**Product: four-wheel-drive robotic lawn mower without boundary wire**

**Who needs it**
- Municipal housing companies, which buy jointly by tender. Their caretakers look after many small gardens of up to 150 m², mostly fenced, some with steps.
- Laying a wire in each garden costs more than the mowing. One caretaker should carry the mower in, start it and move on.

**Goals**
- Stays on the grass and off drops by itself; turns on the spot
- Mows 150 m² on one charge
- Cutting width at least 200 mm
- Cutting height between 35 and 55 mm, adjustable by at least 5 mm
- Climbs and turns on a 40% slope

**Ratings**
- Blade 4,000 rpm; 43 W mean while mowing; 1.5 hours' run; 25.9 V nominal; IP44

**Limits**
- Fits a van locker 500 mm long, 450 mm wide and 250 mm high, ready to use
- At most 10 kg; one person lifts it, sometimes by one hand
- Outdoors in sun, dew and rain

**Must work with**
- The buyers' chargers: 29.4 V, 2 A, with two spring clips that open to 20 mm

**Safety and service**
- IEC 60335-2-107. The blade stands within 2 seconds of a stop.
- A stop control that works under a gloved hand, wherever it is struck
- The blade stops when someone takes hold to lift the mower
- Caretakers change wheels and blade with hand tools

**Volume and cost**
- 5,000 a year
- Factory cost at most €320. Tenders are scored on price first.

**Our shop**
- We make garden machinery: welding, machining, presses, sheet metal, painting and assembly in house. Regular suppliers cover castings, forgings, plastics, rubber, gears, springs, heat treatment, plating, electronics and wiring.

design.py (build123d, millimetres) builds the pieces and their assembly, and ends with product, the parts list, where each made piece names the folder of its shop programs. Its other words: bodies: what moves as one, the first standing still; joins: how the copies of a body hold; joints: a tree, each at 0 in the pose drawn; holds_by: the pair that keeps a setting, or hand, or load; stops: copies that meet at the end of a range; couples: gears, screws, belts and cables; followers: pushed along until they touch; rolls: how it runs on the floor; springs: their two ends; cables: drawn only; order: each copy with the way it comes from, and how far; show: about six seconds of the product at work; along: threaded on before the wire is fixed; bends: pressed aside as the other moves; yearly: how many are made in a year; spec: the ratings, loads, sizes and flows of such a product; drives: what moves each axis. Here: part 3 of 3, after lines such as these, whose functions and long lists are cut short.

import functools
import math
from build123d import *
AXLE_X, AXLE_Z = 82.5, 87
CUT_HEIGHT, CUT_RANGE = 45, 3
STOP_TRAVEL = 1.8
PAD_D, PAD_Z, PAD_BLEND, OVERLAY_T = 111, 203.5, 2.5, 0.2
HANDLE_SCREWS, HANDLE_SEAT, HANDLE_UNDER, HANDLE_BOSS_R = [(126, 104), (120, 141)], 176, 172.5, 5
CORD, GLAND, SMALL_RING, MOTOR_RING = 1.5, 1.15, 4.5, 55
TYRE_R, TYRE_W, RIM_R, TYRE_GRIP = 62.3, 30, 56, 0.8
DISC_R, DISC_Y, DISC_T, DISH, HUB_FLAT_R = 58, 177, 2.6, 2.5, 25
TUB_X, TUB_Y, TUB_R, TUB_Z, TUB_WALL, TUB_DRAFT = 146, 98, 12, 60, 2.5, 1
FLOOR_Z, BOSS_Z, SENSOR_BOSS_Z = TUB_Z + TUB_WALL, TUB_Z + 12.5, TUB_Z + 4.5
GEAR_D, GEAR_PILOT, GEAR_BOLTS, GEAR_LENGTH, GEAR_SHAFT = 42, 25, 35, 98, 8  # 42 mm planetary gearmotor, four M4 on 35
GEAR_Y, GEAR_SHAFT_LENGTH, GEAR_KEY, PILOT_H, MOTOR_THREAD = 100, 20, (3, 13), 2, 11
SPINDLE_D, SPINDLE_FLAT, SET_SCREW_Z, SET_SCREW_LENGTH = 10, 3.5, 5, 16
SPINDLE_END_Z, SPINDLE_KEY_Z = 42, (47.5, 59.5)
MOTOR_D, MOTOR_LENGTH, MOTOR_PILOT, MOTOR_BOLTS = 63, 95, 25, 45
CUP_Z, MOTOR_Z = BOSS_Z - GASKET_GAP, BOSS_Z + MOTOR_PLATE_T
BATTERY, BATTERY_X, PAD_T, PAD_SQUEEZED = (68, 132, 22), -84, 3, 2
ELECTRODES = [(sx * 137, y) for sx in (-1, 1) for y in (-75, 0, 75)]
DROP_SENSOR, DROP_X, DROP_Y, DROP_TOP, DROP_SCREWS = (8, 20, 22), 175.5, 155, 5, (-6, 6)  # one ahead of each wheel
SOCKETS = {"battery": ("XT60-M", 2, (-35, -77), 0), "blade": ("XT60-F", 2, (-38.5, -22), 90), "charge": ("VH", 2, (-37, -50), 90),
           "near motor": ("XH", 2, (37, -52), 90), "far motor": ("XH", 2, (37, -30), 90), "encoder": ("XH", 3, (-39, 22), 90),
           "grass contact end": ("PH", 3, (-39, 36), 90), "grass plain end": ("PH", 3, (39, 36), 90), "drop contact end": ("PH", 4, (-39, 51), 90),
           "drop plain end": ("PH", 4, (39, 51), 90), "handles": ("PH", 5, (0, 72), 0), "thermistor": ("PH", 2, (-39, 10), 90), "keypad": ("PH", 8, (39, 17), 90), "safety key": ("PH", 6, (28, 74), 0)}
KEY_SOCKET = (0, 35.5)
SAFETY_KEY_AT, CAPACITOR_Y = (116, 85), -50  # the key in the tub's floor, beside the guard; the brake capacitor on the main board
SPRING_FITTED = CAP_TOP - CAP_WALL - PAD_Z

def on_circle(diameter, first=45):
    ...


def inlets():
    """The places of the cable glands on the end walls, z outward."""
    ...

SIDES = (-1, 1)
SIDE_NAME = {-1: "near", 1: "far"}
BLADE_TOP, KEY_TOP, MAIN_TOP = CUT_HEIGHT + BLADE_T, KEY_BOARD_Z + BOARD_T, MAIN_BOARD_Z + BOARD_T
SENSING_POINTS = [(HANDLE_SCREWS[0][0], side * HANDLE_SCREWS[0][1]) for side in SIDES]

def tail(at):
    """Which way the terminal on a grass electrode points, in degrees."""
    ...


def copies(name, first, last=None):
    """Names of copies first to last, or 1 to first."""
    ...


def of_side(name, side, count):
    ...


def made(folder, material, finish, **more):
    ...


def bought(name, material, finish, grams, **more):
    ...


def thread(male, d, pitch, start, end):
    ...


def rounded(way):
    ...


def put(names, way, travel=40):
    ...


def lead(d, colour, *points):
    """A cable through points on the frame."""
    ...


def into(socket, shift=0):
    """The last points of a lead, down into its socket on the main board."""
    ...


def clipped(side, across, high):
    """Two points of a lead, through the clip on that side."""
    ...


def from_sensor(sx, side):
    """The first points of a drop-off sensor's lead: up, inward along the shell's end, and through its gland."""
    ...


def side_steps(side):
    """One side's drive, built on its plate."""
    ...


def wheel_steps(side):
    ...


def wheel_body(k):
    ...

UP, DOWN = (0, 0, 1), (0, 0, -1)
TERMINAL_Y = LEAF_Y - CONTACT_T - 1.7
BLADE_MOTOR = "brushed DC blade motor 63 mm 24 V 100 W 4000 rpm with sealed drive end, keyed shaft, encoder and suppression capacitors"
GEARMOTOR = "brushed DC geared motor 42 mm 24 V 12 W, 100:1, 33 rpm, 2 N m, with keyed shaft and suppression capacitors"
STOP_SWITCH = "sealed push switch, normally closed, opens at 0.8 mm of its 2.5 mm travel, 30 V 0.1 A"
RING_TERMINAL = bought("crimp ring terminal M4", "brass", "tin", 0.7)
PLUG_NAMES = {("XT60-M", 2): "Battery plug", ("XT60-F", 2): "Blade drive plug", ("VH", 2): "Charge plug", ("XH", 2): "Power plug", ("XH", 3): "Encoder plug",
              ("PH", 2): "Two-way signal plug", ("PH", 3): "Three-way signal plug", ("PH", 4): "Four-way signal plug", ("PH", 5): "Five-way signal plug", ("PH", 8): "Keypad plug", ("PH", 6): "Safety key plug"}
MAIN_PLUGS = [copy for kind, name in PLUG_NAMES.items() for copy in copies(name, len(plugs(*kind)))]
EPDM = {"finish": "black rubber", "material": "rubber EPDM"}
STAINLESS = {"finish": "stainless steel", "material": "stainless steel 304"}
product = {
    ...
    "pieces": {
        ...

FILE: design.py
        "Motor gasket": made("motor_gasket", "foam", "black foam"),
        "Drive axle": made("drive_axle", "stainless steel 303", "stainless steel"),
        "Idler axle": made("idler_axle", "stainless steel 303", "stainless steel"),
        "Pulley": made("pulley", "acetal (POM)", "white plastic"),
        "Drive block": made("drive_block", "aluminium 6061-T6", "aluminium"),
        "Idler block": made("idler_block", "PBT-GF30", "black plastic"),
        "Belt cover": made("belt_cover", "PBT-GF30", "#2b2c2e plastic"),
        "Wheel disc": made("wheel_disc", "PA6-GF30", "#8a8d8f plastic"),
        "Rim ring": made("rim_ring", "PA6-GF30", "black plastic"),
        "Tyre": made("tyre", "rubber EPDM", "#2a2624 rubber"),
        "Plus ring": made("polarity_ring", "PET", "#f03a20 plastic"),
        "Minus ring": made("polarity_ring", "PET", "black plastic"),
        "Contact spring": made("contact_spring", "phosphor bronze", "phosphor bronze", flexible=True),
        "Motor plate": made("motor_plate", "aluminium 5052-H32", "aluminium"),
        "Blade hub": made("blade_hub", "aluminium 6061-T6", "aluminium"),
        "Blade": made("blade", "stainless steel 420", "stainless steel"),
        "Blade guard": made("blade_guard", "PA6-GF30", "#4a4c4e plastic"),
        "Grass sensor electrode": made("grass_electrode", "stainless steel 304", "stainless steel"),
        "Sensor bracket": made("sensor_bracket", "stainless steel 304", "stainless steel"),
        "Battery pad": made("battery_pad", "foam", "black foam"),
        "Battery strap": made("battery_strap", "galvanised steel DX51D", "zinc steel"),
        "Gearmotor": bought(GEARMOTOR, "steel", "zinc steel", 560, threads=[thread(False, 4, 0.7, (*at, 0), (*at, -MOTOR_THREAD)) for at in on_circle(GEAR_BOLTS)]),
        "Gearmotor shaft": bought(GEARMOTOR, "steel", "steel", 15),
        "Blade motor": bought(BLADE_MOTOR, "steel", "black paint", 1100, threads=[thread(False, 5, 0.8, (*at, 0), (*at, MOTOR_THREAD)) for at in on_circle(MOTOR_BOLTS)]),
        "Blade motor shaft": bought(BLADE_MOTOR, "stainless steel", "stainless steel", 40, threads=[thread(False, 4, 0.7, *((0, 0, SPINDLE_END_Z - MOTOR_Z + z) for z in (0, MOTOR_THREAD)))]),
        "Battery": bought("lithium-ion battery pack 7S1P 18650, 25.9 V 3.5 Ah, 7 A, 15 A for a moment, with protection board, balancing and thermistor", "lithium-ion cells", "#2559a8 plastic", 410),
        "Toothed belt": bought("toothed belt HTD 450-5M-9, 5 mm pitch", "rubber CR", "black rubber", 14),
        "Bearing 2RS inner ring": {"bought": "BEARING 6902"},
        "Bearing 2RS outer ring": {"bought": "BEARING 6902"},
        "Drive bearing 2RS inner ring": {"bought": "BEARING 6802"},
        "Drive bearing 2RS outer ring": {"bought": "BEARING 6802"},
        **{f"{name} shaft seal": bought("V-ring seal VA-14 NBR", "rubber NBR", "black rubber", 0.7) for name in ("Drive", "Idler")},
        "Stop button seal": bought("V-ring seal VA-25 EPDM", "rubber EPDM", "black rubber", 2),
        **{f"{name} O-ring": {"bought": f"ORING {bore}x{CORD}", **EPDM} for name, bore in (("Handle", SMALL_RING), ("Electrode", SMALL_RING), ("Motor", MOTOR_RING))},
        "Cable clip": bought("self-adhesive cable clip 16x16", "PA66", "black plastic", 0.7),
        "Seal cord": bought("EPDM sponge seal cord 4 mm, joined to a ring", "foam", "black rubber", 7),
        "Vent membrane": bought("self-adhesive breather vent membrane 12 mm on polyester backing", "PET", "white plastic", 0.06),
        "Drop-off sensor": bought("three-wire optical floor sensor 8x20x22, 3.3 V 5 mA, output high on a floor within 150 mm, sealed", "PBT", "black plastic", 6,
                                  threads=[thread(False, 3, 0.5, (0, y, 0), (6, y, 0)) for y in DROP_SCREWS]),
        "Cable gland": {"bought": "GLAND M12"},
        "Gland nut": bought("lock nut M12x1.5 for a cable gland", "PA66", "black plastic", 0.8, threads=[thread(False, 12, 1.5, (0, 0, 0), (0, 0, 5))]),
        "Safety key": bought("sealed two-pole panel socket M12x1 with gasket and removable bridging key, 30 V 0.1 A", "PA66", "red plastic", 8, threads=[thread(True, 12, 1, (0, 0, -10), (0, 0, 0))]),
        "Safety key nut": bought("lock nut M12x1", "PA66", "black plastic", 0.8, threads=[thread(False, 12, 1, (0, 0, 0), (0, 0, 5))]),
        "Brake capacitor": bought("electrolytic capacitor 10000 uF 16 V, 18x36", "aluminium 5052-H32", "black plastic", 15),

        "Contact rivet": bought("copper contact rivet 4 mm, head 7 mm with 1 mm of silver graphite, 5 A", "copper", "copper", 1, set=True),
        "Stop switch": bought(STOP_SWITCH, "PBT", "black plastic", 1),
        "Stop switch plunger": bought(STOP_SWITCH, "PBT", "red plastic", 0.1),
        "Key switch": bought("tact switch 6x6x13, 32 V 50 mA", "PBT", "black plastic", 0.4),
        "Status LED": bought("LED 3 mm on spacer, 2 V 5 mA", "epoxy", "#b9c2b4 plastic", 0.3),
        "Handle terminal": RING_TERMINAL, "Contact terminal": RING_TERMINAL, "Electrode terminal": RING_TERMINAL,
        # Each socket and the plug in it are drawn as one piece; only the socket is soldered
        **{name: bought(f"JST {family} {ways}-way socket with keyed plug, {amperes} A", "PA66", "white plastic", round(0.13 * amperes + 0.1 * ways, 1))
           for (family, ways), name in PLUG_NAMES.items() for amperes in [{"VH": 10, "XH": 3, "PH": 2}.get(family)] if amperes},
        **{PLUG_NAMES[family, 2]: bought(f"{family} 2-way socket with keyed plug, 30 A, 60 A peak", "PA66", "yellow plastic", 7) for family in ("XT60-M", "XT60-F")},
        "Key board plug": bought("JST PH 8-way side-entry socket with keyed plug, 2 A", "PA66", "white plastic", 1.1),
        "Pulley pin": bought("coiled spring pin ISO 8750 3x22", "spring steel", "blackened steel", 0.7),
        "Blade pin": bought("coiled spring pin ISO 8750 3x12, stainless", "stainless steel 304", "stainless steel", 0.4),
        "Axle clip": {"bought": "DIN6799 12"},
        "Wheel screw with thread lock": {"bought": "ISO7380 M10x16", **STAINLESS},
        "Charging nut with thread lock": {"bought": "DIN1587 M10", **STAINLESS},
        "Charging washer": bought("washer DIN 9021 M10, 10.5x30x2.5", "stainless steel 304", "stainless steel", 12),
        **{f"{name} washer": bought("washer DIN 9021 M4, 4.3x12x1", "stainless steel 304", "stainless steel", 0.8) for name in ("Block", "Spindle")},
        "Electrode nut": {"bought": "ISO10511 M4", **STAINLESS},
        "Height set screw with nylon patch": {"bought": f"ISO4026 M5x{SET_SCREW_LENGTH}", **STAINLESS},
        "Electrode stud": {"bought": "STUD M4x12", **STAINLESS},  # of the hardened grade for stainless sheet
        "Handle screw": {"bought": "TAPPING 4.2x13", "finish": "zinc steel"},
        "Sensor screw with thread lock": {"bought": "ISO7380 M3x6", **STAINLESS},
        "Gearmotor screw with thread lock": {"bought": "ISO4762 M4x20", **STAINLESS},
        **{f"{name} screw with thread lock": {"bought": "ISO7380 M4x10", **STAINLESS} for name in ("Block", "Cover", "Spindle")},
        **{f"{name} screw with thread lock": {"bought": "ISO7380 M5x12", **STAINLESS} for name in ("Blade motor", "Blade")},
        **{f"{name} screw": {"bought": "TAPPING 2.9x9.5", **STAINLESS} for name in ("Cap", "Key board")},
        **{f"{name} screw": {"bought": "TAPPING 3.5x9.5", **STAINLESS} for name in ("Rim", "Contact", "Guard", "Strap", "Main board")},
        **{f"{name} screw": {"bought": "TAPPING 4.2x13", **STAINLESS} for name in ("Shell", "Plate", "Motor plate")},
    },
    "bodies": {
        "frame": ["Chassis-1"],
        **{f"{SIDE_NAME[s]} drive wheel": [*(f"{name}-{n}" for name in ("Gearmotor shaft", "Drive axle", "Drive shaft seal", "Wheel screw with thread lock")), *wheel_body(n),
                                           *of_side("Drive bearing 2RS inner ring", s, 2)] for n, s in enumerate(SIDES, 1)},
        **{f"{SIDE_NAME[s]} contact wheel": [*(f"{name}-{n}" for name in ("Idler axle", "Axle clip", "Idler shaft seal", "Charging washer", "Charging nut with thread lock")), *wheel_body(n + 2),
                                             *of_side("Bearing 2RS inner ring", s, 2), "Plus ring-1" if s < 0 else "Minus ring-1"] for n, s in enumerate(SIDES, 1)},
        "spindle": ["Blade motor shaft-1", "Spindle washer-1", "Spindle screw with thread lock-1"],
        "blade": ["Blade hub-1", "Height set screw with nylon patch-1", "Blade pin-1", "Blade-1", *copies("Blade screw with thread lock", 4)],
        "stop button": ["Stop button cap-1", "Cap retainer-1", *copies("Cap screw", 4)],
        "switch plunger": ["Stop switch plunger-1"],
    },
    "joins": [
        *([name, "Shell-1", "snap"] for name in copies("Bumper", 2)),
        *([name, "Shell-1", "glue"] for name in [*copies("Badge", 2), "Keypad overlay-1"]),
        *([name, "Keypad overlay-1", "glue"] for name in copies("Lamp window", 3)),
        *([name, "Chassis-1", "glue"] for name in copies("Cable clip", 2)),
        *([f"Electrode stud-{k}", f"Grass sensor electrode-{k}", "press"] for k in range(1, 7)),  # clinched
        *([name, "Key board-1", "solder"] for name in ["Stop switch-1", "Key board plug-1", *copies("Key switch", 2), *copies("Status LED", 3)]),
        *([name, "Main board-1", "solder"] for name in [*MAIN_PLUGS, "Brake capacitor-1"]),
        *([f"Drive gasket-{k}", f"Drive plate-{(k + 1) // 2}", "glue"] for k in range(1, 5)),
        *([f"Pulley pin-{k}", f"Pulley-{k}", "press"] for k in range(1, 5)),
        # Tyres and V-rings are stretched on
        *([f"Tyre-{k}", f"Wheel disc-{k}", "press"] for k in range(1, 5)),
        ["Stop button seal-1", "Shell-1", "press"],
        ["Blade pin-1", "Blade hub-1", "press"],
        *(join for n in (1, 2) for join in (
            [f"Pulley pin-{n}", f"Drive axle-{n}", "press"], [f"Pulley pin-{n + 2}", f"Idler axle-{n}", "press"],
            [f"Drive shaft seal-{n}", f"Drive axle-{n}", "press"], [f"Idler shaft seal-{n}", f"Idler axle-{n}", "press"], [f"Cover gasket-{n}", f"Drive plate-{n}", "glue"],
            [f"Contact rivet-{n}", f"Contact spring-{n}", "stake"], [f"Contact rivet-{n}", f"Contact terminal-{n}", "stake"],
            *([f"{ring_name}-{k}", f"{seat}-{n}", "press"] for k in (2 * n - 1, 2 * n)
              for ring_name, seat in (("Bearing 2RS outer ring", "Idler block"), ("Bearing 2RS inner ring", "Idler axle"), ("Drive bearing 2RS inner ring", "Drive axle"))))),
        ["Plus ring-1", "Wheel disc-3", "glue"], ["Minus ring-1", "Wheel disc-4", "glue"],
        ["Vent membrane-1", "Chassis-1", "glue"], ["Motor gasket-1", "Chassis-1", "glue"], ["Battery pad-1", "Battery strap-1", "glue"],
    ],
    "joints": [
        *({"name": f"{SIDE_NAME[s]} {kind} wheel", "type": "hinge", "on": "frame", "moves": f"{SIDE_NAME[s]} {kind} wheel", "at": [x, s * (DISC_Y - TYRE_W / 2), AXLE_Z], "axis": [0, 1, 0]}
          for s in SIDES for kind, x in (("drive", AXLE_X), ("contact", -AXLE_X))),
        {"name": "blade", "type": "hinge", "on": "frame", "moves": "spindle", "at": [0, 0, MOTOR_Z], "axis": [0, 0, 1]},
        {"name": "cutting height", "type": "slide", "on": "spindle", "moves": "blade", "at": [0, 0, BLADE_TOP], "axis": [0, 0, 1], "range": [-CUT_RANGE, CUT_RANGE], "holds_by": ["Height set screw with nylon patch-1", "Blade motor shaft-1"]},
        {"name": "stop", "type": "slide", "on": "frame", "moves": "stop button", "at": [0, 0, PAD_Z], "axis": [0, 0, -1], "range": [0, STOP_TRAVEL]},
        {"name": "stop switch", "type": "slide", "on": "frame", "moves": "switch plunger", "at": [0, 0, KEY_TOP], "axis": [0, 0, -1], "range": [0, STOP_TRAVEL]},
    ],
    "followers": [{"joint": "stop switch", "between": ["Stop switch plunger-1", "Stop button cap-1"], "toward": -1}],
    "stops": [
        *({"joint": "cutting height", "at": end, "between": ["Height set screw with nylon patch-1", "Blade motor shaft-1"]} for end in (-CUT_RANGE, CUT_RANGE)),
        {"joint": "stop", "at": 0, "between": ["Cap retainer-1", "Shell-1"]},
        {"joint": "stop", "at": STOP_TRAVEL, "between": ["Stop button cap-1", "Shell-1"]},
    ],
    "bends": [["Stop button seal-1", "Stop button cap-1"]],
    "springs": [{"copy": "Stop spring-1", "from": ["frame", [0, 0, PAD_Z]], "to": ["stop button", [0, 0, PAD_Z + SPRING_FITTED]]}],
    "couples": [{"follows": f"{SIDE_NAME[s]} contact wheel", "drive": f"{SIDE_NAME[s]} drive wheel", "between": [f"Pulley-{n + 2}", f"Pulley-{n}"], "belt": f"Toothed belt-{n}"} for n, s in enumerate(SIDES, 1)],
    "drives": [
        *({"joint": f"{SIDE_NAME[s]} drive wheel", "by": [f"Gearmotor-{n}", f"Gearmotor shaft-{n}"], "rated": 2, "peak": 4, "speed": 198} for n, s in enumerate(SIDES, 1)),  # 33 rpm: 18 m/min
        {"joint": "blade", "by": ["Blade motor-1", "Blade motor shaft-1"], "rated": 0.24, "peak": 0.6, "speed": 24000},
    ],
    "rolls": {"along": [1, 0, 0], "wheels": [[f"{SIDE_NAME[s]} {kind} wheel", f"Tyre-{n + more}"] for kind, more in (("drive", 0), ("contact", 2)) for n, s in enumerate(SIDES, 1)]},
    # Supply rails
    #   VBAT 25.9 V (29.4 V full), 1.7 A mean, 7 A under full load, 15 A for a moment: battery -> 2.5 mm2 pair -> J1 (XT60) -> fuse F1 (20 A). The pack's thermistor -> pair -> J14.
    #   VDRIVE: VBAT -> relay K1 (16 A) -> the three motor bridges. At rest K1 parts them from the battery and lays them on the brake resistor R60.
    #   CHARGE 29.4 V, 2 A: hub nuts -> idler axles -> contact rivets -> two leads -> J2 (VH) -> diode D2 -> switch Q3 -> VBAT. The controller closes Q3 only between 0 and 45 C.
    #   VLOGIC, 60 mA: battery or charger -> fuse F2 (1 A) -> switch Q4, which the ON key or the charger closes and the controller holds. Off, the board draws about 0.03 mA.
    #   12 V, 10 mA: VLOGIC -> regulator U12 -> diode -> brake capacitor -> the blade's gate driver U6 and the circuit that shorts the motor, which work down to 9 V.
    #   The capacitor feeds them for 2 s if VLOGIC fails; the blade starts only once it is charged.
    #   3.3 V, 0.1 A: VLOGIC -> converter U1 -> controller, accelerometer, encoder, sensors and key board.
    # Loads and inputs
    #   Near and far gearmotor, 0.8 A rated, 1.5 A peak: bridges U4, U5 (3.6 A, limited by their shunts) -> J3, J4 -> 0.33 mm2 pairs. Shorted windings brake them.
    #   Blade motor, 5 A rated: half bridge Q1, Q2 -> J5 (XT60) -> 1.5 mm2 pair. Shunt R61 and comparator U15 limit it to 12 A. R60 brakes it with 15 A at most, then Q2 shorts it: it stands within 2 s, without the controller.
    #   Encoder -> three-core lead -> J6 (XH, three ways).
    #   Six grass electrodes -> single wires -> J7, J8 (PH, three ways). Four drop-off sensors -> three-core leads with 3.3 V -> glands -> J9, J10. Two handles -> single wires -> J11.
    #   Keys, lamps and stop switch -> eight-core lead -> J12. Safety key -> two-core lead -> J15 (PH, six ways), in series with the stop switch.
    #   The stop switch, the safety key when pulled, a pulled plug or a reset clears latch U13, which drops K1; only the START key sets it again.
    #   The controller's program reads the sensors, steers, ramps the blade and stops it on a lasting overload
    # The leads from the shell have slack to lift it 200 mm before they are unplugged.
    "cables": [
        *(lead(3.4, colour, (-60, -42 - k, FLOOR_Z + BATTERY[2]), (-60, -43 - k, 93), (-48, -50 - k, 102), (-37, -57 - k, 88), (-26, -60 - k, 70), *clipped(-1, -k, 3),
               (25, -66 - k, 76), (30, -74 - k, 110), (30 - 2 * k, -77, 146), (40, -77 - k / 2, 160 + 2 * k), *into("battery", 1.8 * k)) for colour, k in (("red", 2), ("black", -2))),
        lead(2, "white", (-60, -34, FLOOR_Z + BATTERY[2]), (-60, -34, 92), (-50, -22, 101), (-42, 14, 102), (-30, 42, 103), (0, 44, 108), (28, 30, 118), (37, 16, 134), (43, 11, 138), *into("thermistor")),
        lead(1.8, "red", (-68.5, -TERMINAL_Y, AXLE_Z), (-58, -TERMINAL_Y, AXLE_Z), (-40, -72, 82), (-26, -64, 73), *clipped(-1, -4.8, 6.2), (22, -62, 80), (30, -58, 110), (33, -55, 139), (42, -52, 146), *into("charge", -2)),
        lead(1.8, "black", (-68.5, TERMINAL_Y, AXLE_Z), (-58, TERMINAL_Y, AXLE_Z), (-45, 62, 94), (-42, 0, 108), (-38, -40, 108), (-28, -53, 92), (-22, -56, 75), *clipped(-1, 4.5, 6.2),
             (20, -55, 79), (27, -53, 110), (31, -50, 139), (42, -48, 146), *into("charge", 2)),
        *(lead(1.8, colour, (AXLE_X + 21, (GEAR_Y - GEAR_LENGTH + 3) * s, AXLE_Z + k), (114, 9 * s, AXLE_Z + k), (126, 13 * s, 91 + k), (136, 12 * s - 8 + k, 104), (138, y + 14 + k, 124), (132, y + 3 + k, 138), *into(f"{SIDE_NAME[s]} motor", k))
          for s in SIDES for y in [SOCKETS[f"{SIDE_NAME[s]} motor"][2][1]] for colour, k in (("red", -1.25), ("black", 1.25))),
        *(lead(2.8, colour, (37.5, k, MOTOR_Z + MOTOR_LENGTH - 9), (48, k, 162), (66, k - 4, 164), (76, k - 16, 168), (68, 1.8 * k - 24, 170), (54, 1.8 * k - 22, 162), *into("blade", 1.8 * k)) for colour, k in (("red", 2), ("black", -2))),
        lead(2.6, "grey", (13.8, 13.8, MOTOR_Z + MOTOR_LENGTH + 5), (24, 20, 175), (40, 22, 166), (46.5, 22, 146), *into("encoder")),
        *(lead(1.3, "yellow", (x, y + 14 * way, SENSOR_BOSS_Z + 1.7), (x, y + 21 * way, 68), (x + 5, y + 25 * way + 2, 88), (-105, 40 + k, 100), (-50, 54 + k, 97), (-28, 58 + k, 71), *clipped(1, k - 2, 2.5),
               (24, 56 + k, 75), (31, 44 + k, 112), (34, 38 + k, 132), (41, 36 + k, 137), *into("grass contact end", k))
          for (x, y), k in zip(ELECTRODES[:3], (-2, 0, 2)) for way in [math.copysign(1, tail((x, y)))]),
        *(lead(1.3, "yellow", (x, y + 14 * way, SENSOR_BOSS_Z + 1.7), (x, y + 20 * way, 68), (141, y + 32 * way, 80), (141, 26 + 3 * k, 108), (139, 34 + k, 128), (132, 36 + k, 136), *into("grass plain end", k))
          for (x, y), k in zip(ELECTRODES[3:], (-2, 0, 2)) for way in [math.copysign(1, tail((x, y)))]),
        *(lead(3, "blue", *from_sensor(-1, s), *across_tub, (-50, 63, 102 + s), (-28, 63, 73 + s), *clipped(1, 3.5, 4.5 + 1.3 * s), (24, 63 + s, 76), (30, 56 + 2 * s, 112), (32, 52 + 2 * s, 132), (40, 51 + 2 * s, 139), *into("drop contact end", 2 * s))
          for s, across_tub in zip(SIDES, ([(-122, -46, 104), (-108, 0, 108), (-90, 50, 108)], [(-110, 58, 104), (-80, 62, 110)]))),
        *(lead(3, "blue", *from_sensor(1, s), *across_tub, *into("drop plain end", 2 * s))
          for s, across_tub in zip(SIDES, ([(126, -46, 101), (129, -30, 106), (137, -16, 116), (138, 10, 138), (132, 38, 146), (126, 48, 141)], [(126, 46, 101), (129, 36, 106), (137, 38, 116), (138, 46, 134), (132, 52, 143)]))),
        *(lead(1.3, "white", (x - 14, y, HANDLE_UNDER - 1.7), (x - 24, y, 169), (60, 96 * s, 170), *loop, *into("handles", 4 * s)) for s, (x, y), loop in zip(SIDES, SENSING_POINTS, (
            [(0, -84, 166), (-8, -62, 170), (55, -45, 180), (96, -10, 168), (88, 50, 152), (82, 68, 141)],
            [(-20, 90, 160), (-66, 86, 154), (-66, 70, 150), (-20, 68, 150), (55, 78, 150), (80, 77, 146), (88, 73, 139)]))),
        lead(3.5, "grey", (0, KEY_SOCKET[1] + 8.25, KEY_TOP + 2.4), (0, 52, KEY_TOP + 2), (-14, 68, 186), (-65, 72, 177), (-100, 52, 170), (-88, 28, 166), (-50, 44, 166), (0, 56, 168),
             (70, 42, 165), (114, 21, 157), (125, 17, 143), *into("keypad")),
        lead(2, "white", (*SAFETY_KEY_AT, TUB_Z + 16), (116, 87, 88), (116, 91, 104), (116, 91, 120), (115, 86, 133), (114, 78, 136), *into("safety key")),
    ],
    "order": [
        {"put": ["Chassis-1"]},
        *side_steps(-1), *side_steps(1),
        {"group": "blade drive", "steps": [{"put": ["Blade motor-1", "Blade motor shaft-1"]}, put("Motor O-ring-1", DOWN, 50), put("Motor plate-1", DOWN, 50), put(copies("Blade motor screw with thread lock", 4), DOWN)]},
        put("Motor gasket-1", UP, 110), put("@blade drive", UP, 130), put(copies("Motor plate screw", 4), UP, 110),
        {"group": "hub", "steps": [{"put": ["Blade hub-1"]}, put("Blade pin-1", DOWN)]},
        put("@hub", DOWN), put("Height set screw with nylon patch-1", (-1, 0, 0), 20), put("Spindle washer-1", DOWN), put("Spindle screw with thread lock-1", DOWN),
        *({"group": f"electrode {k}", "steps": [{"put": [f"Grass sensor electrode-{k}"]}, put(f"Electrode stud-{k}", DOWN), put(f"Electrode O-ring-{k}", UP)]} for k in range(1, 7)),
        *(put(f"@electrode {k}", DOWN) for k in range(1, 7)), put(copies("Electrode terminal", 6), UP, 110), put(copies("Electrode nut", 6), UP, 110),
        *(step for k, place in enumerate(inlets(), 1) for way in [Plane(place).z_dir] for step in (put(f"Cable gland-{k}", rounded(way), 12), put(f"Gland nut-{k}", rounded(-way), 8))),
        put("Safety key-1", DOWN), put("Safety key nut-1", UP, 110),
        put(["Vent membrane-1", *copies("Cable clip", 2)], UP, 110),
        put("Battery-1", UP, 110), {"group": "strap", "steps": [{"put": ["Battery strap-1"]}, put("Battery pad-1", DOWN)]}, put("@strap", UP, 110), put(copies("Strap screw", 2), UP, 110),
        {"group": "controller", "steps": [{"put": ["Main board-1"]}, put([*MAIN_PLUGS, "Brake capacitor-1"], UP)]}, put("@controller", UP, 70), put(copies("Main board screw", 6), UP, 70),
        put("Seal cord-1", UP),
        {"group": "keys", "steps": [{"put": ["Key board-1"]}, put(["Stop switch-1", "Stop switch plunger-1"], UP), put(["Key board plug-1", *copies("Key switch", 2), *copies("Status LED", 3)], UP)]},
        {"group": "cover", "steps": [
            {"put": ["Shell-1"]}, put(copies("Handle O-ring", 8), UP), put(copies("Handle", 2), UP), put(copies("Handle terminal", 2), DOWN, 120), put(copies("Handle screw", 8), DOWN, 120),
            {"group": "keypad", "steps": [{"put": ["Keypad overlay-1"]}, put(copies("Lamp window", 3), DOWN)]}, put("@keypad", UP),
            put("Stop button seal-1", UP), put("Stop spring-1", UP), put("Stop button cap-1", UP), put("Cap retainer-1", DOWN, 140), put(copies("Cap screw", 4), DOWN, 140),
            put("@keys", DOWN, 140), put(copies("Key board screw", 4), DOWN, 140),
            *(put(f"{name}-{n}", (s, 0, rise), 70) for name, rise in (("Badge", 1), ("Bumper", 0)) for n, s in enumerate(SIDES, 1))]},
        put("@cover", UP, 140), put(copies("Shell screw", 6), DOWN, 100),
        put("Blade guard-1", DOWN), put(copies("Guard screw", 4), DOWN),
        *wheel_steps(-1), *wheel_steps(1),
        put("Blade-1", DOWN), put(copies("Blade screw with thread lock", 4), DOWN),
    ],
    "show": [
        {"move": {"cutting height": CUT_RANGE}, "seconds": 0.5},
        {"move": {"blade": 720}, "seconds": 0.7},
        {"move": {"roll": 450, "blade": 3600}, "seconds": 1.8, "steady": True},
        {"move": {"roll": 0, "blade": 6480}, "seconds": 1.8, "steady": True},
        {"move": {"stop": STOP_TRAVEL, "blade": 6840}, "seconds": 0.5},
        {"move": {"stop": 0, "cutting height": -CUT_RANGE}, "seconds": 0.7},
    ],
    "spec": {"size": [440, None, None], "grams": 8450, "volts": 25.9, "watts": 43, "run_hours": 1.5, "ip": 44, "use": "outdoor, wet", "rpm": 4000},
}
